Hello,

Our university group studies how people on foot react to delivery vehicles. For our own street trials we need a footpath delivery robot that carries parcels and meals, about 20 of them a year, out in rain and road spray.

Each carries 20 kg, locked away, in a space that takes a crate 380 mm wide, 400 mm deep and 300 mm high. It should keep up 5 km/h, last a 3 h shift on one charge, climb a 1 in 8 ramp loaded and mount a 20 mm lip from a standstill. Tree roots lift our paving, so every wheel must stay on the ground where one stands 35 mm higher than its neighbour. It must turn round within a 3.5 m circle and pass a 750 mm doorway, even while steering. Our van leaves 1.25 m of length and 1.35 m of height, and its ramp crew can handle 80 kg empty.

Anyone must be able to stop it at once while its computer goes on recording. It must halt when its front touches someone, and hold itself on a ramp if power fails. With a dead battery, one person must be able to push it away and take the parcel out. Students will change the electronics often, sometimes with a parcel locked inside.

Our sensors are fixed: a scanning lidar, 96 mm across and 52 mm high, with an unbroken view ahead and to both sides; a 60 mm satellite antenna under open sky; a depth camera of 90 x 25 x 25 mm, looking forward; and a router whip, which stands 655 mm above its 16 mm mounting hole.

A small sheet-metal and welding shop will build them. It can't pay for injection moulds or press tools, and its tumbler takes only small pieces. We aim at A$15,000 each, parts and labour.

The designer's answer:

**What the footpath asks of the wheels**

I plan for 65 kg empty, so 85 kg or 834 N loaded. On 1 in 8 the slope takes 103 N and rolling about 21 N. On a 260 mm tyre that is 124 N x 0.13 m = 16 N·m.

The lip is harder. A 20 mm edge meets the tyre √(130² − 110²) = 69 mm ahead of the axle. I estimate the loaded centre of mass 170 mm ahead of the rear axle on a 600 mm wheelbase. As the rear wheels start to climb, the edge carries 834 x 430 / 531 = 675 N, and they need 675 N x 0.069 m = 47 N·m. The pieces add up to nearer 69 kg, and 89 kg loaded asks 49 N·m. With 25:1 gearing a 350 W motor gives 24 N·m rated and 48 N·m at peak, which misses that. With 28:1 it gives 27 N·m rated and 48 x 28 / 25 = 53.8 N·m at peak. That peak also sets the hardest push on a kerb from a standstill: 53.8 / 0.13 = 414 N. A blow at speed is harder and is to be tested.

Steering by driving the two sides at different speeds would save the front linkage. But scrubbing four tyres round at a friction of 0.8 takes about 834 x 0.8 x 0.3 = 200 N·m about the vertical, or some 100 N·m at the wheels. So the front wheels steer and the rear ones drive. Two hub motors would need two drivers and two brakes. The price aim decides for a bought transaxle: 350 W motor, 28:1 gearing, differential and spring brake in one unit. The 2 N·m brake gives 56 N·m at the axle, against 13 N·m to hold the ramp. Milled aluminium saddles with rubber pads clamp it under the frame.

**Four wheels on lifted paving**

A rigid four-wheeler lifts a wheel on 35 mm. Sprung arms would follow the ground but need four sets of pivots and springs. One rocking front beam does it with one pivot. At a 500 mm track, ±5° allows 44 mm, and rubber buffers end the swing.

The beam is 40 mm square tube above the tyres. A kingpin beside the wheel would have to clear the tyre's flank, about 58 mm from the wheel's middle. Above the wheel it stands 40 mm away, so a kerb kicks the steering less. The price is a longer lever. The 414 N push acts at axle height, 179 mm below the lower bush, and gives 74 N·m. A 12 mm pin would see 437 MPa, above the yield of S355. The 19.9 mm journal sees 96 MPa. It runs in flanged bronze bushes with grease nipples.

The steering gearmotor rides on the beam, so rocking doesn't steer. Turning the wheels at a standstill asks about 0.8 x 236 N x 0.045 m = 8.5 N·m, against 12 N·m rated. A friction limiter slips at 25 N·m when a wheel strikes a kerb hard. The angle magnet hangs from the crank, beyond the limiter, so the reading stays true after a slip. With the crank at 34° the inner wheel stands at 35° and the outer at 24°, for a turning radius of about 1.1 m at the rear axle.

**A parcel space under a crowded roof**

A top lid would have to lift the sensors and their cables, and it would open the bay to rain. I put the door in the right side, with an opening of 434 x 356 mm into a bay 450 mm long and 525 mm across. A separate rear hatch opens the electronics while the parcel stays locked. Behind that hatch are two pull knobs: one releases the drive brake, the other draws the door bolt without power.

The lidar stands at the crown. The satellite antenna sits above it in a plastic dish and dome on two 14 mm posts. The posts stand behind the lidar, about 140° from straight ahead, so the front and both sides are unbroken. The whip can't go up there: 885 mm of body plus 655 mm makes 1,540 mm. On the tail its tip is at 1,185 mm.

I estimate a mean draw of 130 W, or 390 Wh a shift. Two 12.8 V, 24 Ah lithium iron phosphate batteries hold 614 Wh and weigh 6 kg. Lead-acid used to half its depth would weigh about 25 kg and put the robot at 84 kg, over the limit. The batteries lie low between the axles and lift out through the cargo floor.

**A body without moulds**

The frame is welded S235 square tube: 25 mm rails and posts, and 20 mm hoops rolled to the side profile. The roof skin and hatch curve one way only, so they are laser cut from 5052 sheet and rolled. Bent covers, trays and the chin are also 5052. The flat door is a 1.5 mm skin bonded to a 6 mm 6061 frame.

The side shells are the largest pieces with double curves. Twenty of each hand a year can't repay an injection mould, so they are vacuum formed in ASA and trimmed on a router. A metre of ASA grows about 1.8 mm each way from its middle over 40 K. The shells' 10 mm holes therefore float on 6 mm sleeves. Arches, dome, sensor base and button housing are sintered in PA12, which needs no tool. Hubs, pins and bushes are turned. Small laser-cut stainless pieces are tumbled. The roof skin, hatch, chin and battery tray don't fit the tumbler, so their edges get a 0.3 mm break by hand.

The door turns on two gooseneck arms. A spring presses each with about 440 N against friction washers, which I estimate hold the door with 3.6 N·m at any angle.

**Leads, water and the stop loop**

The electronics sit in an aluminium box with a closed top. Most leads enter from below through split frames, and those from the roof make a drip loop first. A filtered fan blows in, and slots in the bottom let air and water out. Battery leads run forward under the bay floor. The leads to the steering have slack where the beam rocks.

One stop button is on the hatch. Someone in front would have to reach round to it, so a second one stands on the nose, beside the right hoop, which backs it. Their normally closed contacts, in series, feed the contactor coil and the brake, so pressing either cuts both drives and drops the brake while the computer stays on.

**Building it and getting back in**

The frame is welded and painted first. Transaxle, front axle, chin and wheels follow, then tray, roof, hinge arms, cargo liner and side shells. The batteries go in through the bay before the door is hung. The electronics box and hatch come last, so service starts where assembly ended.

**Check against the brief**

- Crate: met; 380 x 300 mm passes the 434 x 356 mm opening, and 400 mm fits the bay's 525 mm. Payload 20 kg: met for a crate that spans the rails under the floor, as even 196 N on one rail gives only 24 MPa; a small heavy parcel on the 1.5 mm floor lid is to be tested. Carrying alone between the rails, the lid would see 196 N x 0.275 m / 4 = 13 N·m and about 250 MPa, above the yield of 5052, so it needs a stiffener first. Locked away: a sprung bolt sits 9 mm deep in its keeper; how it stands prising is to be tested.
- Speed: 25:1 would give 5.9 km/h, but the 28:1 gearing that the lip needs gives 107 rpm and 5.3 km/h, so 5 km/h under load is to be tested. Shift of 3 h: met on an estimated draw, 390 of 614 Wh, to be tested.
- Ramp: met, 16 of 27 N·m. Lip: not shown; 49 of 54 N·m at the likelier 89 kg loaded leaves 9% on an estimated centre of mass, and the edge asks a grip of 69 / 110 = 0.63, which wet stone may not give. The axle loads must be weighed and a wet lip tested; if it fails, motor or tyres must change.
- Uneven paving: met, 44 mm for 35 mm.
- Turning circle: met. The safety edge puts a corner 0.3 m out and 0.78 m ahead of the rear axle, which makes it 2 x √(1.4² + 0.78²) = 3.2 m of the 3.5 m.
- Doorway: met; 600 mm straight ahead, about 665 mm over the tyres at full lock, of 750 mm.
- Van: met; 1,130 of 1,250 mm long and 1,185 of 1,350 mm high. Mass, up to 80 kg: met; 65 kg planned, nearer 69 kg when I add up the pieces, so the first one must be weighed.
- Stop with the computer recording: met from behind and from in front; the nose's button is 640 mm above the ground, below the lidar's view. Holding on a ramp: missed if a rear wheel lifts, as the open differential then loses the brake; met with both on the ground. One rear wheel needs a spring-applied disc brake too, inboard of its rim, as the axle tubes leave no room on the half shafts: with the motor's, it locks both wheels. The pull knob must free both. The disc's seat on the hub, the caliper's bracket and the shared release have to be worked out.
- Halt at a touch: not yet shown at the shin, though the edge covers the full width; missed at the toes. A safety edge on the chin alone would cover only the middle 300 mm. This one spans all 600 mm on a 10 mm aluminium beam, and its front is about 40 mm ahead of the steered tyres. The 414 N push at its end, 150 mm beyond the chin, gives 62 N·m and 124 MPa in the beam, which 6061 bears. The edge gives 15 mm. From 0.2 m/s the brake's 430 N stops 89 kg in 4 mm at best, which leaves 11 mm, or 0.05 s, for it to drop; that time and the stop on wet paving must be measured before release. The sonars slow the robot to that speed first. A stop from 5 km/h takes at least 0.2 m even at full brake, more than the 120 mm of length that the van leaves, so the depth camera slows the robot too, for someone whom the sonars miss. Whether it sees them through rain is to be tested. The edge's underside is 206 mm above the ground, and at 50 mm up a tyre is only 782 - (600 + √(130² - 80²)) = 80 mm behind the edge's front. Toes can stand farther than that ahead of the shin, so a tyre meets them first and nothing halts the robot. The edge must come down to about 50 mm above the ground, and about 10 mm forward to clear the steered tyres. The foot of a 1 in 8 ramp takes 190 / 8 = 24 mm of that height. How the chin carries the edge there has to be worked out.
- Dead battery: the parcel release is met, by a cable from knob to bolt; pushing by one person is to be tested. The 264:1 steering gear may hold the wheels turned; whether a hand can then straighten them against the limiter, which slips at 25 N·m, is to be tested too.
- Electronics access: met; the hatch opens with the cargo door still bolted. Rain and spray: to be tested.
- Sensors: met; the camera looks ahead through a window in the nose. Behind the lidar the two posts each shade about 5°, and the whip a little over 1°.
- Cost: not costed; parts and labour must be priced against A$15,000 before release. The bought transaxle, one-way curves and printed plastics serve it.

Two more weak spots can hurt someone. No close-range sensor looks sideways, so both flanks need sonars that slow a turn near a bystander and stop it just short of a touch. Stopping sooner would bar the doorway, where full lock leaves about 42 mm a side, so this is to be tested. How many sonars each flank needs, and where they see past the door and the arches, has to be worked out. A wind above roughly 5.5 m/s can swing the open door, which needs a catch at its stop. How hard the catch must hold in a gust, and how a hand frees it, has to be worked out.

The disc brake, the lower safety edge, the flank sonars, the door catch and the lid's stiffener aren't in the model that follows, and I won't release it until all five are.

design.py (build123d, millimetres) builds the pieces and their assembly, and ends with product, the parts list, where each made piece names the folder of its shop programs. Its other words: bodies: what moves as one, the first standing still; joins: how the copies of a body hold; joints: a tree, each at 0 in the pose drawn; stops: copies that meet at the end of a range; loops: pins that close a linkage; couples: gears, screws, belts and cables; rolls: how it runs on the floor; cables: drawn only; order: each copy with the way it comes from, and how far; show: about six seconds of the product at work; along: threaded on before the wire is fixed; carries: the load of its use; yearly: how many are made in a year; spec: the ratings, loads, sizes and flows of such a product; drives: what moves each axis; tools: tool points with their payload; unit: two parts of one bought reducer or screw. Part 1 of 5:

FILE: design.py
"""Footpath delivery robot: rear transaxle, steered front wheels on a rocking beam, side door and rear service hatch.

x is forward, y to the robot's left, z up; the origin is on the ground under the middle of the rear axle.
"""

import math
from functools import cache
from itertools import pairwise

from build123d import *


RIGHT, LEFT = SIDES = (-1, 1)
UP, DOWN, AHEAD, BACK, LEFTWARD, RIGHTWARD = (0, 0, 1), (0, 0, -1), (1, 0, 0), (-1, 0, 0), (0, 1, 0), (0, -1, 0)
STANDING = (Align.CENTER, Align.CENTER, Align.MIN)
HANGING = (Align.CENTER, Align.CENTER, Align.MAX)
CLEAR = {3: 3.4, 4: 4.5, 5: 5.5, 6: 6.6, 8: 9}  # clearance holes
FITTED_8, PILOT, SKIN_SCREW_HOLE, STANDOFF_D = 8.1, 2.8, 4.2, 4.2  # holes for an 8 mm shank, a 3.5 tapping screw, an M3 screw that floats and a pressed standoff
SLIM, THIN, SHEET, THICK, PLATE, STOUT, HEAVY = 1.2, 1.5, 2, 3, 5, 6, 8  # stock thicknesses
EDGE_BREAK = 0.3  # on cut edges that a hand meets, where a piece is too large to tumble: flat panels on the router, the others by hand

# Wheels
WHEELBASE, TRACK, TYRE_R, TYRE_W, TREAD_BLOCKS = 600, 500, 130, 85, 22
RIM_SEAT_R, RIM_BEND = 50.8, 3  # 4 inch bead seat
HUB_D, HUB_HALF, HUB_FLANGE_D, REAR_FLANGE, FRONT_FLANGE = 42, 28, 88, 9, 6
RIM_FACE = [(HUB_D / 2 + 0.2, 0), (RIM_SEAT_R, 0), (RIM_SEAT_R, 27), (67, 30), (73, 37)]
WHEEL_BOLT_R, WHEEL_BOLTS, WHEEL_BOLT_START = 35, 3, 30
RIM_RING_D, BEAD_W, TUBE_WALL = 91, 10, 3  # the tube lies on the rim between the tyre's beads
VALVE_D, VALVE_HOLE, VALVE_Z, VALVE_R, VALVE_L, VALVE_NOTCH = 7.6, 8.5, 9.5, 38, 30, 14  # TR87 bent valve: beside the split, 3 mm clear of the bead, in a notch of the hub
WHEEL_BEARING = (12, 32, 10)  # 6201
CAP_D, CAP_T, CAP_NOSE, SPACER_BORE, HUB_BORE = 38, 3, 1.5, 12.5, 25
AXLE_THREAD, THREAD_RELIEF = 12, (9.4, 3)  # M12 ends of shafts and pins

# Side profile: from the seam, straights (0, length) and arcs (radius, degrees). s is the way along it, depth is inward.
SEAM, SEAM_ANGLE, SEAM_GAP = (-261, 632), 164, 8
ROOF = [(0, 30), (275, 54), (0, 30), (510, 77), (0, 30), (1000, 25)]
TAIL = [(0, 30), (420, 51), (0, 150)]
TAIL_S, HOOP_END_S, NOSE_S = -480, 1290, 1310
SKIN_T, HATCH_T, SKIN_HALF, HATCH_HALF = THIN, SHEET, 236, 224  # the hatch lies on both hoops, which back the stop button
HATCH_FACE = SKIN_T - HATCH_T  # the depth of its outside
HEAD_DEPTH = SKIN_T + 0.05  # a flat screw head bridges the skin's hollow side
SKIN_SCREW_S = (70, 230, 400, 560, 720, 880, 1020, 1240)  # under the bumper's lip
SEAM_SCREW_S, SEAM_SCREW_Y = 18, (-180, -60, 60, 180)
HATCH_SCREW_Y = range(-198, 199, 44)
KNUCKLE_R, HINGE_LEAF, HINGE_HALF, HINGE_KNUCKLES = 4.5, 27, 214, 13
CAM_LOCK_S, CAM_LOCK_D, CAM_LOCK_FLATS, CAM_DEPTH, CAM_REACH, CAM_SQUARE = -436, 16, 13, 22.3, 40, 7  # 16 x 13 double-D mounting
CAM_W, CAM_WING, CAM_LEAD_IN = 18, (20, 16), 30  # the wing draws in a hatch that hangs up to 7 mm ajar
STAY_FOOT, STAY_HEAD, STAY_Y, STAY_HUB, STAY_L = (-300, 11.5), (-80, 15), 210, 7.6, 188  # s and depth of its two pins

# Side shells, door and arches, drawn as seen from the right: X forward, Y up, Z outward from the middle plane
BAND_FROM, BAND_STEP = -500, 100
BAND = [60, 59, 58, 58, 56, 55, 62, 70, 74, 82, 83, 78, 72, 70, 63, 55, 47, 39, 30]  # width of the black edge
LIP_Y, CREST_Y, WALL_Y, SHELL_T = 226, 286, 272, 2.7
LIP_PROUD, CREST_OUT, RECESS_IN, SHELL_DRAFT, SKIRT = 7, 18, 16, 3, 8
RIBBED, RIBS_A_STEP, RIB_H = (0, 500), 9, 0.5  # the bumper is ribbed across from the seam to the crown; the ribs run out at its lip and its crest
BUCK_FOOT = [(695, 215, 0), (665, 115, -30), (585, 35, -55), (465, -10, -78), (330, -20, -92), (200, -5, -100), (75, 35, -112), (-40, 95, -123)]  # trimmed off
DOOR_Y, PANEL_BLEND = 283, 100  # the blend runs each arc of the panels' outline into the next
REAR_ARCH = dict(centre=(14, 107), radius=181, span=(-5, 135), well=200)
FRONT_ARCH = dict(centre=(678, 143), radius=225, span=(101, 188), well=242)
ARCH_W, ARCH_Y, ARCH_BACK_Y, ARCH_T, ARCH_SCREW_R, ARCH_SCREWS = 25, 300, 281, 3, 14, 5
SILL, SILL_SLOPE, SILL_SIZE, SILL_SCREW_X, SILL_PILOT = (324, 118), 7.5, (200, 18, 14), (-70, 0, 70), 11
PULL, PULL_SIZE, PULL_SCREW_Z = (292, 478), (18, 42, 12), (-12, 12)
OPENING, OPENING_SIZE = (95, 514), (434, 356, 45)
SEAL_W, SEAL_LAND, DOOR_SEAL_T, LINER_SEAL_T = 12, 16, 7, 10  # squeezed by 2 and by 3 mm
PANEL_STUDS = [(-90, 400), (-90, 640), (280, 400), (280, 640), (480, 520), (325, 255), (-175, 500)]  # bonded to its back
STUD_HEAD_D, STUD_HEAD_T = 23, 1
SOCKET_AT, SOCKET_HOLE = (-185, 450), 26  # the charge socket in the left panel, and its way through the shell
SHELL_HOLE, SHELL_BUSH = 10, (6, 18, 1.5)  # sleeve, flange and its thickness: a shell has 2 mm each way to grow in the sun
SHORT_TAB, LONG_TAB, TAB_W = 96, 118, 26  # depth of the tab's screw
TAB_RISE = WALL_Y - SHELL_T - SKIN_HALF
TAB_SEAT, TAB_ROOT, TAB_WEB, SILL_TAB_H = (-20, 9), 10, 10, 21  # the seat's ends from the screw; how far the webs reach round the hoop's corner, and their least depth
SHORT_TAB_S, LONG_TAB_S, SILL_SCREW = (-330, 70, 980, 1210), (400, 680), (325, 192)
DOOR_AXIS, DOOR_SWING, LUG_Z, LUG_NOTCH = (-250, -247), 100, (415, 565), 6  # the hinges bear under the lower lug and on top of the upper one
NECK_R, NECK_W, NECK_END, NECK_LEG_W, NECK_KNEE = 68, 24, 97, 20, (12, 22)  # the door's stop stands at the end of the neck's arc
NECK_FOOT, NECK_FLANGE, NECK_STUD_X, NECK_STUD_Z, WASHER_T = (50, 107), 40, (59, 99), 29, 1.6
NECK_FOOT_Y, NECK_RELIEF = -3, 14  # the foot's inner edge; its rear corner is cut back to pass the window of the floating shell
STOP_SLEEVE, FRICTION_WASHER = (9.7, 14, 6), (8.4, 18, WASHER_T)  # bore, diameter, height; the sleeve is stretched on to the stop's head
NECK_Z = (LUG_Z[0] - 2 * PLATE - WASHER_T, LUG_Z[1] + WASHER_T)
HINGE_PIN_L, HINGE_SPRING = 30, dict(wire=2.8, outer=14.2, active_coils=4, free_length=26)  # 440 N on each arm, between a friction washer and a bronze one: 3.6 N m hold the door at any angle
HINGE_STACK = PLATE + 2 * WASHER_T
NECK_WINDOW_X, NECK_WINDOW_SIZE = DOOR_AXIS[0] + 76, (68, 48, 6)
FRAME_Y = DOOR_Y - STOUT  # the inner face of the door's frame, which takes the seal, the hinge arms and the keeper
DOOR_RIB = [(-205, 26), (-165, 64), (-90, 64), (320, 28)]  # place and width: each rib runs from its hinge foot through the seal's land
DOOR_NOSE, DOOR_LEG, SPUR_W = (560, 480), [(240, 328), (305, 170)], 16  # spurs carry the skin's nose and its foot
LOCK_Y, KEEPER_X, LOCK_SCREW_Z, LOCK_SETTING = -243, 308, (-25, 25), 4  # the lock slides in slots to set the seal's squeeze
BOLT_SIZE, BOLT_THROW, BOLT_CATCH, BOLT_BEVEL = 12, 12, 9, 11
KEEPER_H, KEEPER_HEEL, KEEPER_STUDS, KEEPER_MAGNET_Z, LOCK_PLATE_H = 64, 30, [(-11, -22), (-11, 22)], 16, 84
KEEPER_MAGNET = (10, 8)  # NdFeB N42: it works the lock's reed switch through the liner and the lock's plate
KEEPER_MAGNET_HOLE = KEEPER_MAGNET[0] + 0.2

# Frame
RAIL_TUBE, NOSE_TUBE, HOOP_TUBE, BEAM_TUBE = (25, 1.5, 3), (25, 2, 3), (20, 1.5, 2), (40, 2, 3)  # side, wall, corner radius
PIVOT_TUBE = (60, 20, 2, 3)  # width, height, wall, corner radius
RAIL, HOOP, BEAM = RAIL_TUBE[0], HOOP_TUBE[0], BEAM_TUBE[0]
RAIL_Y, LOWER_Z, DECK_Z, NOSE_Z = 150, 167.5, 305.5, 397.5
REAR_POST_X, FRONT_POST_X, DECK_END_X, NOSE_TIE_X = -82.5, 427.5, -215, 638
HOOP_Y = SKIN_HALF - HOOP / 2
CROSS_HALF, TIE_HALF = RAIL_Y - RAIL / 2, SKIN_HALF - HOOP
REAR_TIE = (DECK_END_X + HOOP / 2, 0, DECK_Z - (RAIL + HOOP) / 2)
NOSE_TIE = (NOSE_TIE_X, 0, NOSE_Z + (RAIL + HOOP) / 2)
TIE_PLATE = [(-13, -12), (19, -12), (-2, 30), (-13, 30)]  # about the end of a tie, which it shuts and carries on to the hoop
RIVET_NUT = {3: (5, 9), 4: (6, 11), 5: (7, 12), 6: (9, 15)}  # hole and length; set flush, and drawn without the bulge behind the wall
VENT = [(0, DOWN, 4)]  # lets the air out of a tube that is welded shut
RAIL_SLEEVE, SLEEVE_PLAY = (14, 2.5, 24), 0.2  # diameter, wall, length: it stands on the rail's lower wall and takes the saddle nut
SLEEVE_Z = LOWER_Z - RAIL / 2 + RAIL_TUBE[1]
ROOF_TIE_DEPTH = SKIN_T + 0.1 + HOOP / 2

# Transaxle, drawn like the right shell about the middle of the axle
SHAFT_D, SHAFT_KEY, SHAFT_BEARING, AXLE_END, AXLE_SEAT = 17, (5, 40), (17, 35, 10), 205, 45
HUB_KEYWAY = SHAFT_D / 2 + 2.3
CASE_Z, CASE_WALL, DIFFERENTIAL_Z = (-125, -90, -55), 4, -84
GEAR_LINE, LAY_AT, MOTOR_AT, STAGE_RATIO = 20, 63, 108, 5.29  # two stages make 28:1
MOTOR_D, MOTOR_END, BRAKE_END, ENCODER_END = 86, 60, 98, 116
SADDLE_SIZE, SADDLE_SEAT, SADDLE_FLOOR, SADDLE_BOLT_X, PAD_FITTED = (94, 25, 60), AXLE_SEAT - 0.6, 10, (-35, 35), 2.5

# Front axle and steering
KINGPIN_X, KINGPIN_Y, PIVOT_Z, BEAM_HALF, BEAM_SWING = 620, 210, 335, 232, 5
PIN_D, PIN_PLAY, BUSH_D, BUSH_L, BUSH_FLANGE, BOSS_D, END_FLOAT = 20, 0.1, 24, 15, 3, 32, 0.4  # pressing a bush in takes up half the play
COLLAR_Z, COLLAR_D, COLLAR_T, CAP_SKIRT, NIPPLE_WAY = 297, 36, 12, 5, 16
BOSS_Z, BOSS_SPAN = COLLAR_Z + COLLAR_T + BUSH_FLANGE, PIVOT_TUBE[0]
BOSS_L = BOSS_SPAN - 2 * BUSH_FLANGE - END_FLOAT
ARM_Z, ARM_END, LEG_Y, LEG_TOP, LEG_TENON, FITTED_12 = 274, (-76, -18), 180, (-46, 6), (-32, -8), 12.2
STEER_STOP, STOP_PIN_D, STOP_PIN_L, STOP_PIN_Y = 37, 12, 42, -22  # the inner wheel's pin meets the beam before the linkage can go over centre
STOP_PIN_X = STOP_PIN_Y * math.tan(math.radians(STEER_STOP)) - (BEAM + STOP_PIN_D) / 2 / math.cos(math.radians(STEER_STOP))
CRANK_X, CRANK_PIN, CRANK_W, CRANK_SWING, CRANK_Z = 480, (64, 14), 54, 34, ARM_Z + HEAVY - PLATE
GEARMOTOR_SHAFT, GEARMOTOR_PILOT, GEARMOTOR_BOLT_R, CRANK_KEY = 12, 22, 20, (4, 25)
CRANK_KEYWAY = GEARMOTOR_SHAFT / 2 + 1.8
LIMITER_D, LIMITER_SLEEVE, LIMITER_Z = 50, 32, (-6, 24)  # its ends, from the crank's underside
MAGNET_DROP, MAGNET_SCREWS = 19, [(-37, -8), (-37, 8)]
MOTOR_PLATE_Z = PIVOT_Z - BEAM / 2
BALL_W, ROD_END_L, ROD_INSET, ROD_D, ROD_THREAD, TOMMY_HOLE = 12, 36, 23, 12, 24, 4
BALL_Z = ARM_Z + HEAVY + WASHER_T + BALL_W / 2
ROD_SPAN = math.dist((KINGPIN_X + ARM_END[0], KINGPIN_Y + ARM_END[1]), (CRANK_X + CRANK_PIN[0], CRANK_PIN[1]))
SENSOR_Z, SENSOR_SCREW_Y, BRACKET_SCREWS = CRANK_Z - MAGNET_DROP - 13, (-8, 8), [(-9, 62), (9, 62)]
BUFFER_H, PIVOT_HOLE = 17, 12.5  # the M12 pivot bolt clamps its sleeve between the plates
CHIN_X = KINGPIN_X + BOSS_SPAN / 2 + PLATE
STRUT_Y, STRUT_Z, STRUT_SCREW_X, STRUT_SCREW_WAY = (-90, 90), LOWER_Z + (RAIL + HOOP) / 2, (FRONT_POST_X, 719), 12  # two struts take a push on the chin back to the frame
CHIN_FRONT, CHIN_FOOT, CHIN_RETURN = 740, STRUT_Z + HOOP / 2 + SHEET, 36
CHIN_FACE = [(CHIN_X, 408), (CHIN_X, 370), (728, 360), (CHIN_FRONT, 315), (CHIN_FRONT, CHIN_FOOT), (CHIN_FRONT - CHIN_RETURN, CHIN_FOOT)]
CHIN_HALF, CHIN_SCREW_Y, CHIN_SCREW_Z = 150, (-42, 42), 396
EDGE_Z, EDGE_H, EDGE_DEPTH, EDGE_RAIL, EDGE_SCREW_Y, EDGE_LEAD_Y, EDGE_OUTLET = 221, 30, 30, 7, (-125, 0, 125), 60, 8  # the safety edge is the robot's foremost part
EDGE_HALF, EDGE_BEAM_T, EDGE_END_Y = 300, 10, (-270, 270)  # it spans the robot's width; its beam clears the steered tyres by 10 mm
CHIN_SCREW_S, CHIN_SCREW_WAY, PIVOT_BOLT_WAY = 1290, 12, 28  # holes in skin and chin that let a tool at the chin's screws and at the pivot bolt
SONAR_HOLE, SONAR_L, FRONT_SONAR_Y, FRONT_SONAR_Z = 16.3, 22, (-110, 110), 288  # a pair in the chin, behind the safety edge
REAR_SONAR_Y, REAR_SONAR_Z, SONAR_TAB_W, SONAR_TAB_DEPTH = (-70, 70), 168, 30, (4, 20)  # and a pair below the hatch's edge, on the sill tie
CAMERA_SIZE, CAMERA_SCREW_Y, CAMERA_S, CAMERA_WINDOW = (25, 90, 25), (-22, 22), 1242, (24, 84, 8)

# Batteries and cargo bay
BATTERY_SIZE, BATTERY_AT, TERMINAL, TERMINAL_Y = (77, 181, 155), (250, 0, 120), 12, 72  # 181 x 77 x 167 over the terminals
BATTERY_X, BATTERY_Z = [BATTERY_AT[0] + side * (BATTERY_SIZE[0] + 0.5) / 2 for side in SIDES], BATTERY_AT[2]
BATTERY_SEAT, BATTERY_LIP, BATTERY_TRAY_L = (160, 187), (150, 20), 146  # the seat takes batteries that are 2 mm over size
BATTERY_FOAM = (140, 15, 4)  # a strip on each side of the seat takes up the play
TRAY_BOLT_X = [BATTERY_AT[0] + side * 60 for side in SIDES]
CLAMP_SIZE, CLAMP_ROD_Y, CLAMP_ROD = (30, 226), (-104, 104), (143, 150)  # the rods' foot and length
FUSE_SIZE, FUSE_SCREW_Y, FUSE_STUD_Y = (24, 64, 20), (-39, 39), (-15, 15)  # MIDI fuse, studs 30 apart
STRAP_X, STRAP_SIZE, STRAP_LEAN = 216, (14, 128), 12
BAY_X, BAY_H, BAY_HALF, BAY_R, BAY_SCREW_X = (-130, 320), 380, 262.5, 40, (-70, 50)
BAY_Z = DECK_Z + RAIL / 2
BAY_TOP = BAY_Z + BAY_H + 2 * THIN
BAY_MIDDLE = (sum(BAY_X) / 2, BAY_Z + THIN + BAY_H / 2)
LOCK_X = BAY_X[1] + THIN + THICK  # the lock's plate lies against the liner's front wall
FLOOR_LID_X, FLOOR_OPENING, FLOOR_LID, FLOOR_SCREW_X, FLOOR_SQUEEZE = 209, (118, 232, 4), (142, 324, 8), (165, 253), 0.25  # the batteries lift out here, the rear one first
SPLASH_X, SPLASH_SCREW_Y, SPLASH_Z, SPLASH_LIP = (-222, -20), (-75, 75), DECK_Z - RAIL / 2, 15
MUDGUARD_X, MUDGUARD_Y, MUDGUARD_SCREW_X = (SPLASH_X[0] + 1, -186, -108), (CROSS_HALF, SKIN_HALF - 7, 257), (-200, -130)
RELEASE_AT, RELEASE_HOLE = (-165, 215), 12.3  # the brake's pull knob stands in the right mudguard; the left one drains through the same hole
DOOR_RELEASE_AT, RELEASE_TAB_L, RELEASE_TAB_W = (-228, -188, 445), 46, 30  # the cargo door's knob faces the hatch, on a tab of the right hoop between the hinge arms
BRAKE_LEVER, FREEWHEEL_AT, FREEWHEEL_SIZE = (140, 70), 48, (20, 10, 8)  # the angle and length of the brake's release lever, and the switch under it
LOCK_L, LOCK_TAIL, PULL_CLIP_X, PULL_CLIP_Z = 54, 12, (-40, 250), 530  # the door's pull cable runs up the liner's back and over its top, and down to the lock's tail
CLIP_H, FLAT_CLIP_SIZE, RISER_CLIP_Z = 10, (16, 36, 9), (470, 610)
LANE_Z = BAY_Z - CLIP_H  # the cables run forward between the splash plate and the liner's floor
LOOM_Y, LOOM_CLIP_X, LOOM_D = CROSS_HALF - CLIP_H, (60, 300), 8  # two or three leads along each deck rail, clear of the floor's opening
PLUS_LANE, MINUS_LANE, POWER_CLIP_X, M1_LANE, M2_LANE = 119, TERMINAL_Y, 120, -38, -54

# Electronics box, seen from behind: X to the robot's right, Y up. Its top is shut; a fan blows filtered air on to the computer, and slots in the bottom let air and water out
TRAY_Y, TRAY_Z, TRAY_SIZE, MOUNT_H = 16, 479, (358, 296), 15
TRAY_X = BAY_X[0] - THIN - MOUNT_H - THICK
TRAY_MOUNTS = [(x, y) for x in (-161, 161) for y in (-108, 108)]
BOX_SIZE, BOX_R, BOX_SEAM_X, BOX_H, PILLAR_H = (348, 286), 12, -125, 83, 85  # the pillars set the squeeze of the lid's gasket
BOX_LID_PLAY, BOX_LID_FLANGE, BOX_GASKET_W, SWITCH_NECK, SWITCH_HOLE = 4, 8, 10, 22, 26
FAN_AT, FAN_SIZE, FAN_BORE, FAN_SCREW, FILTER_SIZE, FILTER_BASE = (66, 104), (60, 25), 57, 25, (64, 10), 3  # 60 mm fan, holes 50 apart
OUTLET_SLOT, OUTLET_SLOTS, OUTLET_PITCH, OUTLET_LEVEL = (30, 4), 24, 10, 24
ENTRY_X, ENTRY_LEVEL, ENTRY_FRAME, ENTRY_SCREW_X = (-40, 90), 63, (126, 26, 12), (-56, 56)  # the plugs pass two windows in the bottom; a split frame under each clamps the leads in slit grommets
CELL_X, CELL_W, CELL_SPREAD = (-37.5, -12.5, 12.5, 37.5), 21, 4.5
CELL_HOLES = {6: [(0, 0)], 5: [(0, 0)], 4: [(0, side * CELL_SPREAD) for side in SIDES], 3: [(x * CELL_SPREAD, y * CELL_SPREAD) for x in SIDES for y in SIDES]}  # by the leads' diameter
CELLS = [  # along X: diameter, leads
    (6, ["Breaker.in"]), (3, ["Router.satellite", "front sonar", "Converter 12 V.lidar", "bumper"]), (4, ["Computer.camera", "steering motor"]), (6, ["Fuse box.minus"]),
    (5, ["Traction driver.M1"]), (5, ["Traction driver.M2"]), (3, ["Computer.lidar", "rear sonar", "Computer.inertial", "brake"]), (3, ["light", "drive encoder", "lock", "steering sensor"]),
]
RISER_LANES = {"Router.satellite": 12.5, "Converter 12 V.lidar": 7.5, "Computer.camera": 2.5, "Computer.lidar": -2.5, "Computer.inertial": -7.5, "light": -12.5}  # these come down behind the tray to a drip loop
SIDE_ENTRY, SIDE_LEAD_D = {"Router.whip": (-1, 66), "Charge fuse.socket": (-1, -62), "stop": (1, 0)}, 4  # the wall, and the place along Y
CHARGE_LEAD_D = 6  # three cores of 1 mm2
GLAND_HOLE, GLAND_L, GLAND_THREAD, GLAND_FLATS = 16.3, 16, 8, 20  # M16 x 1.5
PORT_H, EAR_T, EAR_OUT = 6, 3, 7
UNITS = {  # place, size, the way its two ears point, terminals
    "Charge fuse": ((-137, -101), (30, 50, 30), 90, {"socket": (-8, -4), "plus": (8, -6), "minus": (8, -19), "inhibit": (8, 17)}),
    "Breaker": ((-96, -101), (46, 50, 38), 90, {"in": (18.5, -10), "out": (-14, 17)}),
    "Main switch": ((-42, -101), (56, 50, 30), 90, {"in": (-20, 17), "out": (20, 17)}),
    "Fuse box": ((40, -101), (100, 50, 30), 90, {"plus": (-26, -17), "minus": (-42.5, -10), "drive": (42, 17), "return": (0, -17), "19 V": (-36, 17), "12 V": (-22, 17), "board": (-8, 17), "steering": (22, 17), "charge": (-13, -19)}),
    "Contactor": ((118, -101), (44, 50, 42), 90, {"in": (14, -15), "out": (14, 15), "coil": (-14, 15), "steering in": (0, -15), "steering out": (-14, -15)}),
    "Traction driver": ((121, -5), (100, 76, 34), 90, {"plus": (38, 26), "minus": (22, 26), "M1": (-38, -28), "M2": (-24, -28), "signal": (-38, 26)}),
    "Converter 19 V": ((-130, 17), (56, 44, 22), 0, {"in": (-18, -14), "out": (18, 14)}),
    "Converter 12 V": ((-130, -35), (56, 44, 22), 0, {"in": (18, -14), "out": (-18, 14), "lidar": (18, 14)}),
    "Computer": ((66, 96), (130, 84, 45), 0, {"power": (-56, -14), "network": (-56, -32), "board": (-30, -32), "lidar": (24, -32), "inertial": (44, -32), "camera": (-43, -32)}),
    "Router": ((-96, 98), (83, 74, 25), 0, {"power": (-30, -10), "network": (30, -26), "whip": (-16, -28), "satellite": (20, 0)}),
}
BOARD_AT, BOARD_SIZE, BOARD_T, BOARD_STANDOFF, PLUG_H = (-21, -9), (130, 100), 1.6, 12, 8
BOARD_HOLES = [(x, y) for x in (-60, 60) for y in (-45, 45)]
BOARD_PLUGS = {
    "supply": (-45, -42), "steering supply": (-25, -42), "steering motor": (-5, -42), "brake": (12, -42), "contactor": (27, -42), "lock": (42, -42),
    "stop": (-45, 42), "light": (-30, 42), "drive encoder": (-12, 42), "steering sensor": (7, 42), "traction": (25, 42), "charger": (42, 42),
    "front sonar": (-55, 12), "rear sonar": (-55, 26), "bumper": (-42, 26), "fan": (-57, -22), "usb": (56, 12),
}

# Sensor head, stop button and antenna
BASE_S, BASE_W, BASE_H, BASE_T, BASE_SCREW, BASE_HOLE = 500, 106, 58, 3, 42, 20
LID_T, LID_SCREW, GASKET_SEAT, LIDAR_GASKET = 5, 44, 2, (84, 94)  # 3 mm foam is squeezed to the depth of its seat
LID_Z = BASE_H - LID_T
LENS_D, LENS_H, LENS_Z = 62, 1.5, 3  # one on each face of the base
LIDAR_D, LIDAR_H, LIDAR_SCREW, INERTIAL_SCREW, LIDAR_PLUG = 96, 52, 27, 20, 19
LIGHT_D, LIGHT_BORE, LIGHT_SCREW_R, LIGHT_DROP, LIGHT_PLUG = 78, 42, 31, 26, (-21, 21)
POST_S, POST_Y, POST_D, POST_L, DISH_BOSS = 398, 92, 14, 134, 14
POST_SPIGOT, POST_TAPS, POST_FOOT = 10, (14, 20), ROOF_TIE_DEPTH + HOOP / 2 - HOOP_TUBE[1]  # it stands inside the roof tie
DISH, DISH_D, DISH_T, DISH_SAG, DOME_D, DOME_TOP_D, DOME_H, DOME_SCREW_R = (100, 0, 1017), 276, 4, 19, 232, 182, 26, 78
PUCK_D, PUCK_H, PUCK_SCREW_Y, PUCK_LEAD, PUCK_LEAD_S, PUCK_LEAD_HOLE = 60, 16, (-18, 18), (-56, -72), 422, 11  # its SMA plug passes the holes
DISH_DRAINS, PUCK_COLLAR = [(88, -30), (88, 30)], (15, 6)  # the dish drains away from the lead, whose hole has a collar
STOP_S, STOP_Y, STOP_BOX, STOP_H, STOP_SCREW, STOP_HOLE = -90, -178, 62, 30, 23, 22.3  # 22.3 mm pilot-device hole
NOSE_STOP_S, NOSE_STOP_Y = 1019.6, -190  # in the middle of a straight of the roof skin, beside the right hoop
ANTENNA, ANTENNA_LEAN, ANTENNA_BASE, WHIP_L, ANTENNA_HOLE = (-312, 250, 537), 8, 150, 505, 16.3  # 16 mm antenna mount
ANTENNA_ARM, ANTENNA_ARM_Z, ANTENNA_LEAD_Z, ANTENNA_TAIL = 64, (-3, 118), -20, (36, 12)

# Holes of the sawn members: place along the tube, the wall that is drilled, diameter
LOWER_RAIL_HOLES = [*((x, face, d) for x in SADDLE_BOLT_X for face, d in ((UP, RAIL_SLEEVE[0] + SLEEVE_PLAY), (DOWN, CLEAR[8]))),
                    *((x, DOWN, RIVET_NUT[6][0]) for x in TRAY_BOLT_X), (STRAP_X, RIGHTWARD, RIVET_NUT[5][0])]
DECK_RAIL_HOLES = [(x, UP, RIVET_NUT[5][0]) for x in MUDGUARD_SCREW_X + BAY_SCREW_X + FLOOR_SCREW_X]
NOSE_RAIL_HOLES = [(KINGPIN_X, DOWN, RIVET_NUT[5][0])]
SPLASH_HOLES = [(y, UP, RIVET_NUT[5][0]) for y in SPLASH_SCREW_Y]
FRONT_CROSS_HOLES = [*VENT, *((y, UP, RIVET_NUT[6][0]) for y in STRUT_Y)]
STRUT_HOLES = [(x, face, d) for x, faces in zip(STRUT_SCREW_X, ((DOWN, UP), (UP, DOWN))) for face, d in zip(faces, (CLEAR[6], STRUT_SCREW_WAY))]  # each screw's head passes the far wall
SILL_TIE_HOLES = [(4 * HOOP, *rest) for _, *rest in VENT]
SEAM_TIE_HOLES = [(y, UP, RIVET_NUT[3][0]) for y in SEAM_SCREW_Y]
ROOF_TIE_HOLES = [(side * POST_Y, face, d) for side in SIDES for face, d in ((UP, POST_SPIGOT + SLEEVE_PLAY), (DOWN, CLEAR[6]))]
NOSE_TIE_HOLES = [(y, face, d) for y in CAMERA_SCREW_Y for face, d in ((UP, CLEAR[4]), (DOWN, CLEAR[8]))]  # the screw's head passes the lower wall
LOCK_POST_HOLES = [(10, *rest) for _, *rest in VENT]

RIGHT_SIDE = Location(Plane.XZ)
LEFT_SIDE = Location(Plane(origin=(0, 0, 0), x_dir=BACK, z_dir=LEFTWARD))
TRAY = Location(Plane(origin=(TRAY_X, TRAY_Y, TRAY_Z), x_dir=RIGHTWARD, z_dir=BACK))
MAST = Pos(ANTENNA) * Rot(0, ANTENNA_LEAN, 0)


# ---------------------------------------------------------------- Curves and sections


def way(degrees):
    return Vector(math.cos(math.radians(degrees)), math.sin(math.radians(degrees)))


def stretches(start, end):
    """The straights and arcs of the side profile between two places: (from, to, radius)."""
    found = []
    for sense, rows in ((-1, TAIL), (1, ROOF)):
        s = 0
        for radius, size in rows:
            ahead = s + sense * (radius * math.radians(size) if radius else size)
            found.append((max(min(s, ahead), start), min(max(s, ahead), end), radius))
            s = ahead
    joined = []
    for low, high, radius in sorted(row for row in found if row[1] > row[0]):
        joined.append((joined.pop()[0] if joined and joined[-1][2] == radius else low, high, radius))
    return joined


def station(s):
    """The point of the side profile at s, and the angle of its outward normal."""
    at, angle, sense = Vector(SEAM), SEAM_ANGLE, 1 if s > 0 else -1
    for low, high, radius in stretches(min(s, 0), max(s, 0))[::sense]:
        turned = angle - sense * math.degrees((high - low) / radius) if radius else angle
        at += (way(turned) - way(angle)) * radius if radius else way(angle - 90) * sense * (high - low)
        angle = turned
    return at, angle


def spot(s, depth=0):
    at, angle = station(s)
    return at - way(angle) * depth


def skin_place(s, y=0, depth=0):
    """On the skin, in the right shell's coordinates: X forward along it, Y to the robot's left, Z outward."""
    angle = station(s)[1]
    return Location(Plane(origin=spot(s, depth) - Vector(0, 0, y), x_dir=way(angle - 90), z_dir=way(angle)))


def on_skin(s, y=0, depth=0):
    return RIGHT_SIDE * skin_place(s, y, depth)


def profile(start, end, depth):
    with BuildLine() as line:
        for low, high, radius in stretches(start, end):
            if radius:
                ThreePointArc(spot(low, depth), spot((low + high) / 2, depth), spot(high, depth))
            else:
                Line(spot(low, depth), spot(high, depth))
    return line.wire()


def skin_section(start, end, thickness):
    """Its inside lies on the hoops."""
    outside = SKIN_T - thickness
    with BuildSketch() as section:
        with BuildLine():
            add([profile(start, end, outside), profile(start, end, SKIN_T)])
            for s in (start, end):
                Line(spot(s, outside), spot(s, SKIN_T))
        make_face()
    return section.sketch


def folded(points, thickness, radius):
    """The section of bent sheet: the points run along one face, the metal lies to their left, radius is the inner one."""
    near = [Vector(point) for point in points]
    runs = [(b - a).normalized() for a, b in pairwise(near)]
    lefts = [Vector(-run.Y, run.X) for run in runs]
    far = [p + (a + b) * thickness / (1 + a.dot(b)) for p, a, b in zip(near, lefts[:1] + lefts, lefts + lefts[-1:])]
    with BuildSketch() as section:
        Polygon(*near, *far[::-1], align=None)
        for k, (a, b) in enumerate(pairwise(runs), 1):
            outer, inner = (near[k], far[k]) if a.cross(b).Z > 0 else (far[k], near[k])
            fillet(section.vertices().sort_by_distance(inner)[0], radius)
            fillet(section.vertices().sort_by_distance(outer)[0], radius + thickness)
    return section.sketch


def sharp_corners(sketch):
    """The vertices at which a sketch's outline turns sharply."""
    return [vertex for vertex in sketch.vertices()
            for a, b in pairwise(edge.tangent_at(end) for edge in sketch.edges() for end in (0, 1) if (edge @ end - Vector(vertex)).length < 1e-3) if a.cross(b).length > 0.3]


def cut_edges(part, wall):
    """The sharp edges along both faces of a sheet or a tube's wall, without the short ones across it."""
    normals = {}
    for face in part.faces():
        for edge in face.edges():
            normals.setdefault(edge, []).append(face.normal_at(edge @ 0.5))
    return [edge for edge, (a, b) in normals.items() if a.dot(b) < 0.5 and not (edge.geom_type == GeomType.LINE and abs(edge.length - wall) < 0.01)]


def tube_section(side, wall, radius):
    with BuildSketch() as section:
        RectangleRounded(side, side, radius)
        RectangleRounded(side - 2 * wall, side - 2 * wall, radius - wall, mode=Mode.SUBTRACT)
    return section.sketch


def stepped(start, *steps):
    """The half section of a turned piece along Z. A step is (diameter, length), or with chamfers (diameter, length, at its start, at its end)."""
    points, z = [(0, start)], start
    for diameter, length, *chamfers in steps:
        first, last = chamfers or (0, 0)
        points += [(diameter / 2 - first, z)] * bool(first) + [(diameter / 2, z + first), (diameter / 2, z + length - last)] + [(diameter / 2 - last, z + length)] * bool(last)
        z += length
    with BuildSketch(Plane.XZ) as section:
        Polygon(*dict.fromkeys([*points, (0, z)]), align=None)
    return section.sketch


def bore(diameter, start, end, lead=0.5):
    """The half section of a bore along Z, with a lead-in at both mouths."""
    r = diameter / 2
    with BuildSketch(Plane.XZ) as section:
        Polygon((0, start), (r + lead, start), (r, start + lead), (r, end - lead), (r + lead, end), (0, end), align=None)
    return section.sketch


def facing(at, direction):
    return Location(Plane(origin=at, z_dir=direction))


def wheel_bolts(z=0):
    return [Pos(way(WHEEL_BOLT_START + k * 360 / WHEEL_BOLTS) * WHEEL_BOLT_R + Vector(0, 0, z)) for k in range(WHEEL_BOLTS)]


def square(half):
    return [(x, y) for x in (-half, half) for y in (-half, half)]


def cross(radius):
    return [(radius, 0), (0, radius), (-radius, 0), (0, -radius)]


# ---------------------------------------------------------------- Frame


def tube(stock, start, end, holes=(), edge_break=0):
    side, wall, _ = stock
    with BuildPart() as member:
        extrude(Plane.YZ.offset(start) * tube_section(*stock), amount=end - start)
        if edge_break:
            chamfer(cut_edges(member.part, wall), edge_break)
        for x, face, diameter in holes:
            with Locations(facing(Vector(x, 0, 0) + Vector(face) * side / 2, face)):
                Hole(diameter / 2, 2 * wall)
    return member.part


def make_lower_rail():
    return tube(RAIL_TUBE, REAR_POST_X - RAIL / 2, FRONT_POST_X + RAIL / 2, LOWER_RAIL_HOLES, EDGE_BREAK)


def make_deck_rail():
    return tube(RAIL_TUBE, DECK_END_X, FRONT_POST_X - RAIL / 2, DECK_RAIL_HOLES)


def make_nose_rail():
    return tube(NOSE_TUBE, FRONT_POST_X - RAIL / 2, CHIN_X, NOSE_RAIL_HOLES)


def make_rear_post():
    half = (DECK_Z - LOWER_Z - RAIL) / 2
    return tube(RAIL_TUBE, -half, half, VENT)


def make_front_post():
    half = (NOSE_Z - LOWER_Z - RAIL) / 2
    return tube(NOSE_TUBE, -half, half, VENT)


def make_lock_post():
    return tube(RAIL_TUBE, 0, PULL[1] + LOCK_PLATE_H / 2 + 5 - BAY_Z, LOCK_POST_HOLES)


def make_cross_member():
    return tube(RAIL_TUBE, -CROSS_HALF, CROSS_HALF, VENT)


def make_front_cross_member():
    return tube(RAIL_TUBE, -CROSS_HALF, CROSS_HALF, FRONT_CROSS_HOLES)


def make_deck_cross_member():
    return tube(RAIL_TUBE, -CROSS_HALF, CROSS_HALF, SPLASH_HOLES)


def make_sill_tie():
    return tube(HOOP_TUBE, -TIE_HALF, TIE_HALF, SILL_TIE_HOLES)


def make_rear_tie():
    return tube(HOOP_TUBE, SHEET - TIE_HALF, TIE_HALF - SHEET, SPLASH_HOLES)


def make_seam_tie():
    return tube(HOOP_TUBE, -TIE_HALF, TIE_HALF, SEAM_TIE_HOLES)


def make_roof_tie():
    return tube(HOOP_TUBE, -TIE_HALF, TIE_HALF, ROOF_TIE_HOLES)


def make_nose_tie():
    return tube(HOOP_TUBE, SHEET - TIE_HALF, TIE_HALF - SHEET, NOSE_TIE_HOLES)


def make_tie_plate():
    with BuildPart() as plate:
        with BuildSketch() as outline:
            Polygon(*TIE_PLATE, align=None)
            fillet(outline.vertices(), 2)
        extrude(amount=SHEET)
    return plate.part


def make_rail_sleeve():
    diameter, wall, length = RAIL_SLEEVE
    return ring(diameter - 2 * wall, diameter, length)


def hoop_holes():
    """For the rivet nuts of the skin and of the hatch's stay: place, thread."""
    s, depth = STAY_FOOT
    return [*((skin_place(s, 0, SKIN_T), 3) for s in SKIN_SCREW_S), (facing(spot(s, depth) + Vector(0, 0, HOOP / 2), UP), 5)]


def make_hoop():
    middle = SKIN_T + HOOP / 2
    with BuildPart() as hoop:
        sweep(skin_place(TAIL_S, 0, middle) * Rot(0, 90, 0) * tube_section(*HOOP_TUBE), profile(TAIL_S, HOOP_END_S, middle))
        for place, size in hoop_holes():
            with Locations(place):
                Hole(RIVET_NUT[size][0] / 2, 2 * HOOP_TUBE[1])
    return hoop.part


def pivot_member_holes():
    """For a driver at the camera's screws, and for the tips of the chin's: place, diameter."""
    width, height, _, _ = PIVOT_TUBE
    return [*((facing((NOSE_TIE_X - KINGPIN_X, y, side * height / 2), (0, 0, side)), CLEAR[8]) for y in CAMERA_SCREW_Y for side in SIDES),
            *((facing((width / 2, y, CHIN_SCREW_Z - NOSE_Z), AHEAD), CLEAR[6]) for y in CHIN_SCREW_Y)]


def make_pivot_member():
    """A closed box, which takes the front axle's kerb blows to the nose rails in torsion."""
    width, height, wall, radius = PIVOT_TUBE
    with BuildPart() as member:
        with BuildSketch(Plane.XZ):
            RectangleRounded(width, height, radius)
            RectangleRounded(width - 2 * wall, height - 2 * wall, radius - wall, mode=Mode.SUBTRACT)
        extrude(amount=CROSS_HALF, both=True)
        for place, diameter in pivot_member_holes():
            with Locations(place):
                Hole(diameter / 2, 2 * wall)
    return member.part


def make_pivot_plate():
    """The pair is drilled first, and welded on to the pivot member with a spare sleeve bolted between them; that bolt centres the weld nut."""
    top, half, foot = NOSE_Z + PIVOT_TUBE[1] / 2 - PIVOT_Z, CHIN_SCREW_Y[1] + 13, BEAM / 2 - 2
    with BuildPart() as plate:
        with BuildSketch() as outline:
            Polygon((-half, top), (-half, top - RAIL), (-foot, -foot), (foot, -foot), (half, top - RAIL), (half, top), align=None)
            fillet(outline.vertices().group_by(Axis.Y)[0], foot)
        extrude(amount=PLATE)
        Hole(PIVOT_HOLE / 2)
        with Locations(*[(y, CHIN_SCREW_Z - PIVOT_Z) for y in CHIN_SCREW_Y]):
            Hole(5 / 2)
    return plate.part


def make_weld_nut():
    """DIN 928: square and without a collar, so it lies flat over the bolt's own hole."""
    with BuildPart() as part:
        with BuildSketch():
            RectangleRounded(19, 19, 2)
        extrude(amount=9.5)
        Hole(12 / 2)
    return part.part


def shell_tab(reach):
    """A channel: its back is the seat of the shell's wall, and its two webs stand on edge, welded round a corner of the hoop."""
    rise, half, inner = TAB_RISE, TAB_W / 2, SKIN_T + HOOP + 0.4
    (start, end), heel = (reach + x for x in TAB_SEAT), inner - TAB_ROOT - 3
    with BuildPart() as tab:
        extrude(Plane.YZ * folded([(half, -TAB_ROOT), (half, rise), (-half, rise), (-half, -TAB_ROOT)], THIN, THIN), amount=end, dir=AHEAD)
        with BuildSketch(Plane.XZ):
            Polygon((heel, 0), (inner, 0), (inner, -TAB_ROOT), (end, rise - TAB_WEB), (end, rise), (start, rise), (start, rise - TAB_WEB + 2), (heel, TAB_ROOT), align=None)
        extrude(amount=half, both=True, mode=Mode.INTERSECT)
        with Locations((reach, 0, rise)):
            Hole(RIVET_NUT[4][0] / 2, THIN)
    return tab.part


def make_short_tab():
    return shell_tab(SHORT_TAB)


def make_long_tab():
    return shell_tab(LONG_TAB)


def make_sill_tab():
    """A channel that lies on a lower rail. Its end is folded up over the ends of both flanges, which back it."""
    reach, half, bend = WALL_Y - SHELL_T - RAIL_Y, TAB_W / 2, 2 * THIN + 1
    with BuildPart() as tab:
        extrude(Plane.YZ.offset(-TAB_ROOT) * folded([(-half, SILL_TAB_H), (-half, 0), (half, 0), (half, SILL_TAB_H)], THIN, THIN), amount=TAB_ROOT + reach - THIN - 0.2, dir=AHEAD)
        with Locations((reach, 0, 0)):
            Box(2 * bend, TAB_W, 2 * bend, mode=Mode.SUBTRACT)  # corner reliefs
        extrude(Plane.XZ * folded([(0, 0), (reach, 0), (reach, SILL_TAB_H)], THIN, THIN), amount=half - bend, both=True)
        with Locations((reach, 0, bend)):
            Box(THIN, TAB_W, SILL_TAB_H - bend, align=(Align.MAX, Align.CENTER, Align.MIN))
        with Locations(facing((reach, 0, SILL_SCREW[1] - LOWER_Z - RAIL / 2), AHEAD)):
            Hole(RIVET_NUT[4][0] / 2, THIN)
    return tab.part


def make_lug():
    """Carries an antenna arm on the left hoop."""
    root = -DOOR_AXIS[1] - SKIN_HALF
    with BuildPart() as lug:
        with BuildSketch() as outline:
            Polygon((-24, -9), (9, -9), (9, root), (-24, root), align=None)
            fillet(outline.vertices().group_by(Axis.Y)[0], 8)
        extrude(amount=PLATE)
        Hole(6 / 2)
    return lug.part


def make_hinge_lug():
    """About the door's axis. Its notch sits on two faces of the right hoop; the sleeve of the door's stop meets its horn."""
    root, stop = -DOOR_AXIS[1] - SKIN_HALF, NECK_END - DOOR_SWING
    horn = [tuple(way(stop) * reach + way(stop - 90) * STOP_SLEEVE[1] / 2)[:2] for reach in (NECK_R + 8, NECK_R - 6)]
    with BuildPart() as lug:
        with BuildSketch() as outline:
            Polygon((-25, root), (-25, 0), (-4, -20), (horn[0][0], -20), *horn, (4, root + 18), (-LUG_NOTCH, root + 18), (-LUG_NOTCH, root), align=None)
            fillet(outline.vertices().filter_by_position(Axis.Y, -20, 0), 3)
        extrude(amount=-PLATE)
        Hole(6 / 2)
    return lug.part

def lock_cutouts():
    """In the lock's plate and in the liner: a window for the bolt and the keeper's magnet, and the screws' slots."""
    with BuildSketch() as cutouts:
        with Locations((0, -BOLT_SIZE / 2 - 1)):
            Rectangle(BOLT_SIZE + 2 + LOCK_SETTING, BOLT_SIZE / 2 + KEEPER_MAGNET_Z + 4, align=(Align.CENTER, Align.MIN))
        with Locations(*[(0, z) for z in LOCK_SCREW_Z]):
            SlotCenterToCenter(LOCK_SETTING, CLEAR[4])
    return cutouts.sketch


def make_lock_plate():
    """About the bolt, with X to the robot's left; it is welded on the lock post, so that no load in the bay can move the lock."""
    with BuildPart() as plate:
        with BuildSketch():
            with Locations((-15, 0)):
                RectangleRounded(15 - LOCK_Y - RAIL_Y + 7, LOCK_PLATE_H, 4, align=(Align.MIN, Align.CENTER))
            add(lock_cutouts(), mode=Mode.SUBTRACT)
        extrude(amount=THICK)
    return plate.part


def make_sonar_tab():
    """About the sensor's seat; its foot lies under the sill tie."""
    knee, heel = (spot(TAIL_S, depth) for depth in SONAR_TAB_DEPTH)
    seat = Vector(knee.X, REAR_SONAR_Z)
    with BuildPart() as tab:
        extrude(Plane.XZ * folded([heel - seat, knee - seat, (0, -SONAR_TAB_W / 2)], SHEET, SHEET), amount=SONAR_TAB_W / 2, both=True)
        fillet(tab.edges().filter_by(Axis.X).group_by(Axis.Z)[0], 8)
        with Locations(facing((0, 0, 0), BACK)):
            Hole(SONAR_HOLE / 2, SHEET)
    return tab.part


def make_release_tab():
    """About the seat of the cargo door's pull knob; its foot lies on the inner face of the right hoop."""
    foot = RIGHT * TIE_HALF - DOOR_RELEASE_AT[1]
    with BuildPart() as tab:
        extrude(folded([(-RELEASE_TAB_L, foot), (THICK, foot), (THICK, RELEASE_TAB_W / 2)], THICK, THICK), amount=RELEASE_TAB_W / 2, both=True)
        fillet(tab.edges().filter_by(Axis.X).group_by(Axis.Y)[-1], 8)
        with Locations(facing((0, 0, 0), BACK)):
            Hole(RELEASE_HOLE / 2, THICK)
    return tab.part


# ---------------------------------------------------------------- Rear drive
# The transaxle is bought whole. Its gears are drawn as their pitch cylinders


def gear_case_outline(inset=0):
    lay, motor = way(GEAR_LINE) * LAY_AT, way(GEAR_LINE) * MOTOR_AT
    with BuildSketch() as outline:
        Circle(60 - inset)
        with Locations(Pos((lay + motor) / 2) * Rot(0, 0, GEAR_LINE)):
            SlotCenterToCenter(MOTOR_AT - LAY_AT, 2 * (46 - inset))
    return outline.sketch


def gear_case(face, sense):
    """Half of the gear case with its axle tube; sense is the way that the tube points along Z."""
    split = CASE_Z[1]
    with BuildPart() as case:
        extrude(Plane.XY.offset(split) * gear_case_outline(), amount=face - split)
        extrude(Plane.XY.offset(split) * gear_case_outline(-5), amount=sense * 6)
        with BuildSketch(Plane.XY.offset(face)):
            Circle(21)
        extrude(amount=sense * AXLE_END - face)
        with Locations((0, 0, sense * RAIL_Y)):
            Box(AXLE_SEAT - 1, AXLE_SEAT, RAIL + 1)
        with BuildSketch(Plane.XY.offset(face)):
            with PolarLocations(36, 3, 110, 270):
                Rectangle(36, 4)
        extrude(amount=sense * 10)
        extrude(Plane.XY.offset(split) * gear_case_outline(CASE_WALL), amount=face - split - sense * CASE_WALL, mode=Mode.SUBTRACT)
        Hole(25.1 / 2)
        with BuildSketch(Plane.XY.offset(sense * AXLE_END)):
            Circle(SHAFT_BEARING[1] / 2)
        extrude(amount=-sense * (AXLE_END - RAIL_Y + SHAFT_BEARING[2] / 2), mode=Mode.SUBTRACT)
        with Locations(way(GEAR_LINE) * LAY_AT + Vector(0, 0, split)):
            Hole(10.1 / 2, abs(face - split) - 1)
        if sense > 0:
            with Locations(way(GEAR_LINE) * MOTOR_AT):
                Hole(16 / 2)
    return case.part


def make_left_gear_case():
    return gear_case(CASE_Z[0], -1)


def make_right_gear_case():
    return gear_case(CASE_Z[2], 1)


def make_differential():
    wheel = 2 * LAY_AT * STAGE_RATIO / (STAGE_RATIO + 1)
    with BuildPart() as carrier:
        revolve(stepped(CASE_Z[0] - 6, (25, 10.2), (36, 4.8), (wheel - 0.5, 14), (48, 36, 0, 5), (32, 6.8), (25, 10.2)), Axis.Z)
        Hole((SHAFT_D + 0.1) / 2)
    return carrier.part


def make_layshaft():
    pinion, wheel = 2 * LAY_AT / (STAGE_RATIO + 1), 2 * (MOTOR_AT - LAY_AT) * STAGE_RATIO / (STAGE_RATIO + 1)
    with BuildPart() as shaft:
        revolve(stepped(CASE_Z[0] + 1.2, (10, 3), (pinion - 0.5, 22.8), (wheel - 0.5, 10), (16, 28.8), (10, 3)), Axis.Z)
    return shaft.part


def make_rotor():
    pinion = 2 * (MOTOR_AT - LAY_AT) / (STAGE_RATIO + 1)
    with BuildPart() as rotor:
        revolve(stepped(-99, (pinion - 0.5, 14), (12, 38.2), (24, 8), (60, 70, 4, 4), (28, 20.6), (12, 12), (8, 48)), Axis.Z)
    return rotor.part


def make_drive_motor():
    with BuildPart() as motor:
        revolve(stepped(CASE_Z[2], (MOTOR_D + 4, 10), (MOTOR_D, MOTOR_END - CASE_Z[2] - 28), (MOTOR_D + 2, 18, 0, 2)), Axis.Z)
        revolve(stepped(CASE_Z[2] + 8, (61, MOTOR_END - CASE_Z[2] - 16)), Axis.Z, mode=Mode.SUBTRACT)
        Hole(12.1 / 2)
        with Locations((0, MOTOR_D / 2, MOTOR_END - 14)):
            Box(16, 24, 24)  # lead box
    return motor.part


def make_brake():
    with BuildPart() as brake:
        revolve(stepped(MOTOR_END, (76, 8), (66, 6), (76, BRAKE_END - MOTOR_END - 14, 0, 2)), Axis.Z)
        Hole(13 / 2)
        with Locations(*[Rot(0, 0, BRAKE_LEVER[0]) * Pos(BRAKE_LEVER[1] + 6, 0, z) for z in (MOTOR_END + 11, BRAKE_END - 4)]):
            Box(46, 12, 3, align=(Align.MAX, Align.CENTER, Align.CENTER))  # release lever, and the abutment of its cable
        with Locations((0, 40, BRAKE_END - 12)):
            Box(12, 12, 12)  # plug
    return brake.part


def make_freewheel_switch():
    """On the motor's end at z = 0. The release lever keeps it closed for as long as the brake can grip."""
    with BuildPart() as switch:
        Box(*FREEWHEEL_SIZE, align=STANDING)
        with Locations((5, 0, FREEWHEEL_SIZE[2])):
            Cylinder(2, 1.5, align=STANDING)
    return switch.part


def make_release_body():
    """Its flange bears at z = 0."""
    with BuildPart() as body:
        revolve(stepped(-30, (8, 16), (12, 14), (18, 8, 0, 1)), Axis.Z)
        with Locations((0, 0, 8)):
            Hole(6 / 2, 24)
    return body.part


def make_release_knob():
    with BuildPart() as knob:
        revolve(stepped(-16, (6, 36), (28, 12, 4, 2)), Axis.Z)
    return knob.part


def make_drive_encoder():
    with BuildPart() as encoder:
        revolve(stepped(BRAKE_END, (44, ENCODER_END - BRAKE_END, 0, 2)), Axis.Z)
        with Locations((0, 0, BRAKE_END)):
            Hole(8.2 / 2, ENCODER_END - BRAKE_END - 2)
        with Locations((0, 25, BRAKE_END + 9)):
            Box(12, 12, 12)  # plug
    return encoder.part


def half_shaft(inner_end):
    """Along Z, from the wheel's middle plane."""
    collar, key_w, key_l = AXLE_END + 1 - TRACK / 2, *SHAFT_KEY
    with BuildPart() as shaft:
        revolve(stepped(inner_end, (SHAFT_D - 0.02, collar - inner_end), (23, -HUB_HALF - collar), (SHAFT_D - 0.02, 2 * HUB_HALF - 1, 0, 0.5), (AXLE_THREAD, 22, 0, 1)), Axis.Z)
        with BuildSketch(Plane.YZ.offset(SHAFT_D / 2 - 3)):
            SlotOverall(key_l, key_w, rotation=90)
        extrude(amount=key_w, mode=Mode.SUBTRACT)
    return shaft.part


def make_right_half_shaft():
    return half_shaft(DIFFERENTIAL_Z + 0.1 - TRACK / 2)


def make_left_half_shaft():
    return half_shaft(-DIFFERENTIAL_Z + 0.1 - TRACK / 2)


def make_axle_seal():
    """Lip seal 17 x 35 x 7, drawn free: its rim and its lip are squeezed as fitted."""
    lip, rim = SHAFT_D / 2 - 0.8, SHAFT_BEARING[1] / 2 + 0.2
    with BuildPart() as lip_seal:
        with BuildSketch(Plane.XZ):
            Polygon((rim, 0), (rim, 7), (lip + 1.6, 7), (lip, 2.5), (lip + 2, 1), (lip + 3.5, 1), (lip + 3.5, 5), (rim - 2, 5), (rim - 2, 0), align=None)
        revolve(axis=Axis.Z)
    return lip_seal.part


def parallel_key(width, length):
    with BuildPart() as key:
        with BuildSketch(Plane.YZ):
            SlotOverall(length, width, rotation=90)
        extrude(amount=width)
    return key.part


def make_axle_saddle():
    length, width, height = SADDLE_SIZE
    with BuildPart() as saddle:
        Box(length, width, height, align=HANGING)
        Box(SADDLE_SEAT, width, height - SADDLE_FLOOR, align=HANGING, mode=Mode.SUBTRACT)
        with Locations(*[(x, 0) for x in SADDLE_BOLT_X]):
            Hole(CLEAR[8] / 2)
    return saddle.part


def pad(length, width):
    with BuildPart() as rubber:
        with BuildSketch():
            RectangleRounded(length, width, 2)
        extrude(amount=THICK)
    return rubber.part


def make_axle_pad():
    return pad(AXLE_SEAT - 3, RAIL - 5)


# ---------------------------------------------------------------- Wheels, along Z with the outside at +Z


def valve_hole():
    return facing((0, RIM_SEAT_R, VALVE_Z), RIGHTWARD)


def make_tyre():
    half, (_, _, bead, flange, _) = TYRE_W / 2, RIM_FACE
    with BuildPart() as tyre:
        with BuildSketch(Plane.XZ) as section:
            with BuildLine():
                Polyline((RIM_SEAT_R, 0), (RIM_SEAT_R, bead[1] - 1), (RIM_SEAT_R + 2, bead[1] + 0.4), flange, (76, 36))
                ThreePointArc((76, 36), (96, half), (117, 36))
                ThreePointArc((117, 36), (125, 27), (128, 17))
                ThreePointArc((128, 17), (TYRE_R - 0.5, 8.5), (TYRE_R, 0))
                mirror(about=Plane.XZ)
            make_face()
            floor, gap = RIM_SEAT_R + TUBE_WALL, bead[1] - BEAD_W - TUBE_WALL / 2
            Polygon((floor, -gap), (88, -26), (88, 26), (floor, gap), align=None, mode=Mode.SUBTRACT)  # the tube's air
            with Locations((93, 0)):
                Circle(27, mode=Mode.SUBTRACT)
        revolve(axis=Axis.Z)
        for sense in SIDES:
            with BuildSketch(Plane.XY.offset(sense * 5)):
                with PolarLocations(TYRE_R, TREAD_BLOCKS, sense * 90 / TREAD_BLOCKS):
                    Rectangle(14, 10)
            extrude(amount=sense * half, mode=Mode.SUBTRACT)
        with Locations(valve_hole()):
            Hole((VALVE_D + 0.1) / 2, 2 * TUBE_WALL)  # in the tube only
    return tyre.part


def make_valve():
    with BuildPart() as valve:
        with BuildLine(Plane.YZ) as stem:
            FilletPolyline((RIM_SEAT_R + TUBE_WALL, VALVE_Z), (VALVE_R, VALVE_Z), (VALVE_R, VALVE_Z + VALVE_L), radius=6)
        with BuildSketch(Plane(stem.line @ 0, z_dir=RIGHTWARD)):
            Circle(VALVE_D / 2)
        sweep(path=stem.line)
    return valve.part


def rim_half(valve):
    with BuildPart() as rim:
        revolve(Plane.XZ * folded(RIM_FACE, THIN, RIM_BEND), Axis.Z)
        with Locations(*wheel_bolts()):
            Hole(CLEAR[8] / 2)
        if valve:
            with Locations(valve_hole()):
                Hole(VALVE_HOLE / 2, 2 * THIN)
    return rim.part


def make_inner_rim_half():
    return rim_half(valve=False)


def make_outer_rim_half():
    return rim_half(valve=True)


def make_rim_ring():
    """Backs the inner half against the tyre's pressure, as the hub's flange backs the outer one."""
    with BuildPart() as backing:
        Cylinder(RIM_RING_D / 2, PLATE, align=STANDING)
        Hole(RIM_FACE[0][0])
        with Locations(*wheel_bolts()):
            Hole(CLEAR[8] / 2)
    return backing.part


def hub_section(flange):
    return stepped(-HUB_HALF, (HUB_D, HUB_HALF + THIN, 1, 0), (HUB_FLANGE_D, flange, 0.5, 1), (HUB_D, HUB_HALF - THIN - flange, 0, 1))


def valve_notch():
    with BuildSketch() as notch:
        SlotCenterPoint((0, HUB_FLANGE_D / 2), (0, VALVE_R), VALVE_NOTCH)
    return notch.sketch


def make_rear_hub():
    with BuildPart() as hub:
        revolve(hub_section(REAR_FLANGE), Axis.Z)
        revolve(bore(SHAFT_D, -HUB_HALF, HUB_HALF), Axis.Z, mode=Mode.SUBTRACT)
        Box(HUB_KEYWAY, SHAFT_KEY[0], 2 * HUB_HALF, align=(Align.MIN, Align.CENTER, Align.CENTER), mode=Mode.SUBTRACT)  # DIN 6885 keyway
        with Locations(*wheel_bolts()):
            Hole(CLEAR[8] / 2)
        extrude(valve_notch(), amount=HUB_HALF, mode=Mode.SUBTRACT)
    return hub.part


def make_front_hub():
    _, seat, width = WHEEL_BEARING
    with BuildPart() as hub:
        revolve(hub_section(FRONT_FLANGE), Axis.Z)
        Hole(HUB_BORE / 2)
        with Locations(facing((0, 0, HUB_HALF), UP), facing((0, 0, -HUB_HALF), DOWN)):
            CounterSinkHole((seat - 0.02) / 2, seat / 2 + 0.5, width, 90)
        with Locations(*wheel_bolts()):
            Hole(CLEAR[8] / 2)
        extrude(valve_notch(), amount=HUB_HALF, mode=Mode.SUBTRACT)
    return hub.part


def make_bearing_spacer():
    half = HUB_HALF - WHEEL_BEARING[2]
    with BuildPart() as spacer:
        revolve(stepped(-half, (17, 2 * half, 0.3, 0.3)), Axis.Z)
        Hole(SPACER_BORE / 2)
    return spacer.part


def make_axle_cap():
    with BuildPart() as cap:
        revolve(stepped(0, (18, CAP_NOSE), (CAP_D, CAP_T, 0, 0.5)), Axis.Z)
        Hole(SPACER_BORE / 2)
    return cap.part
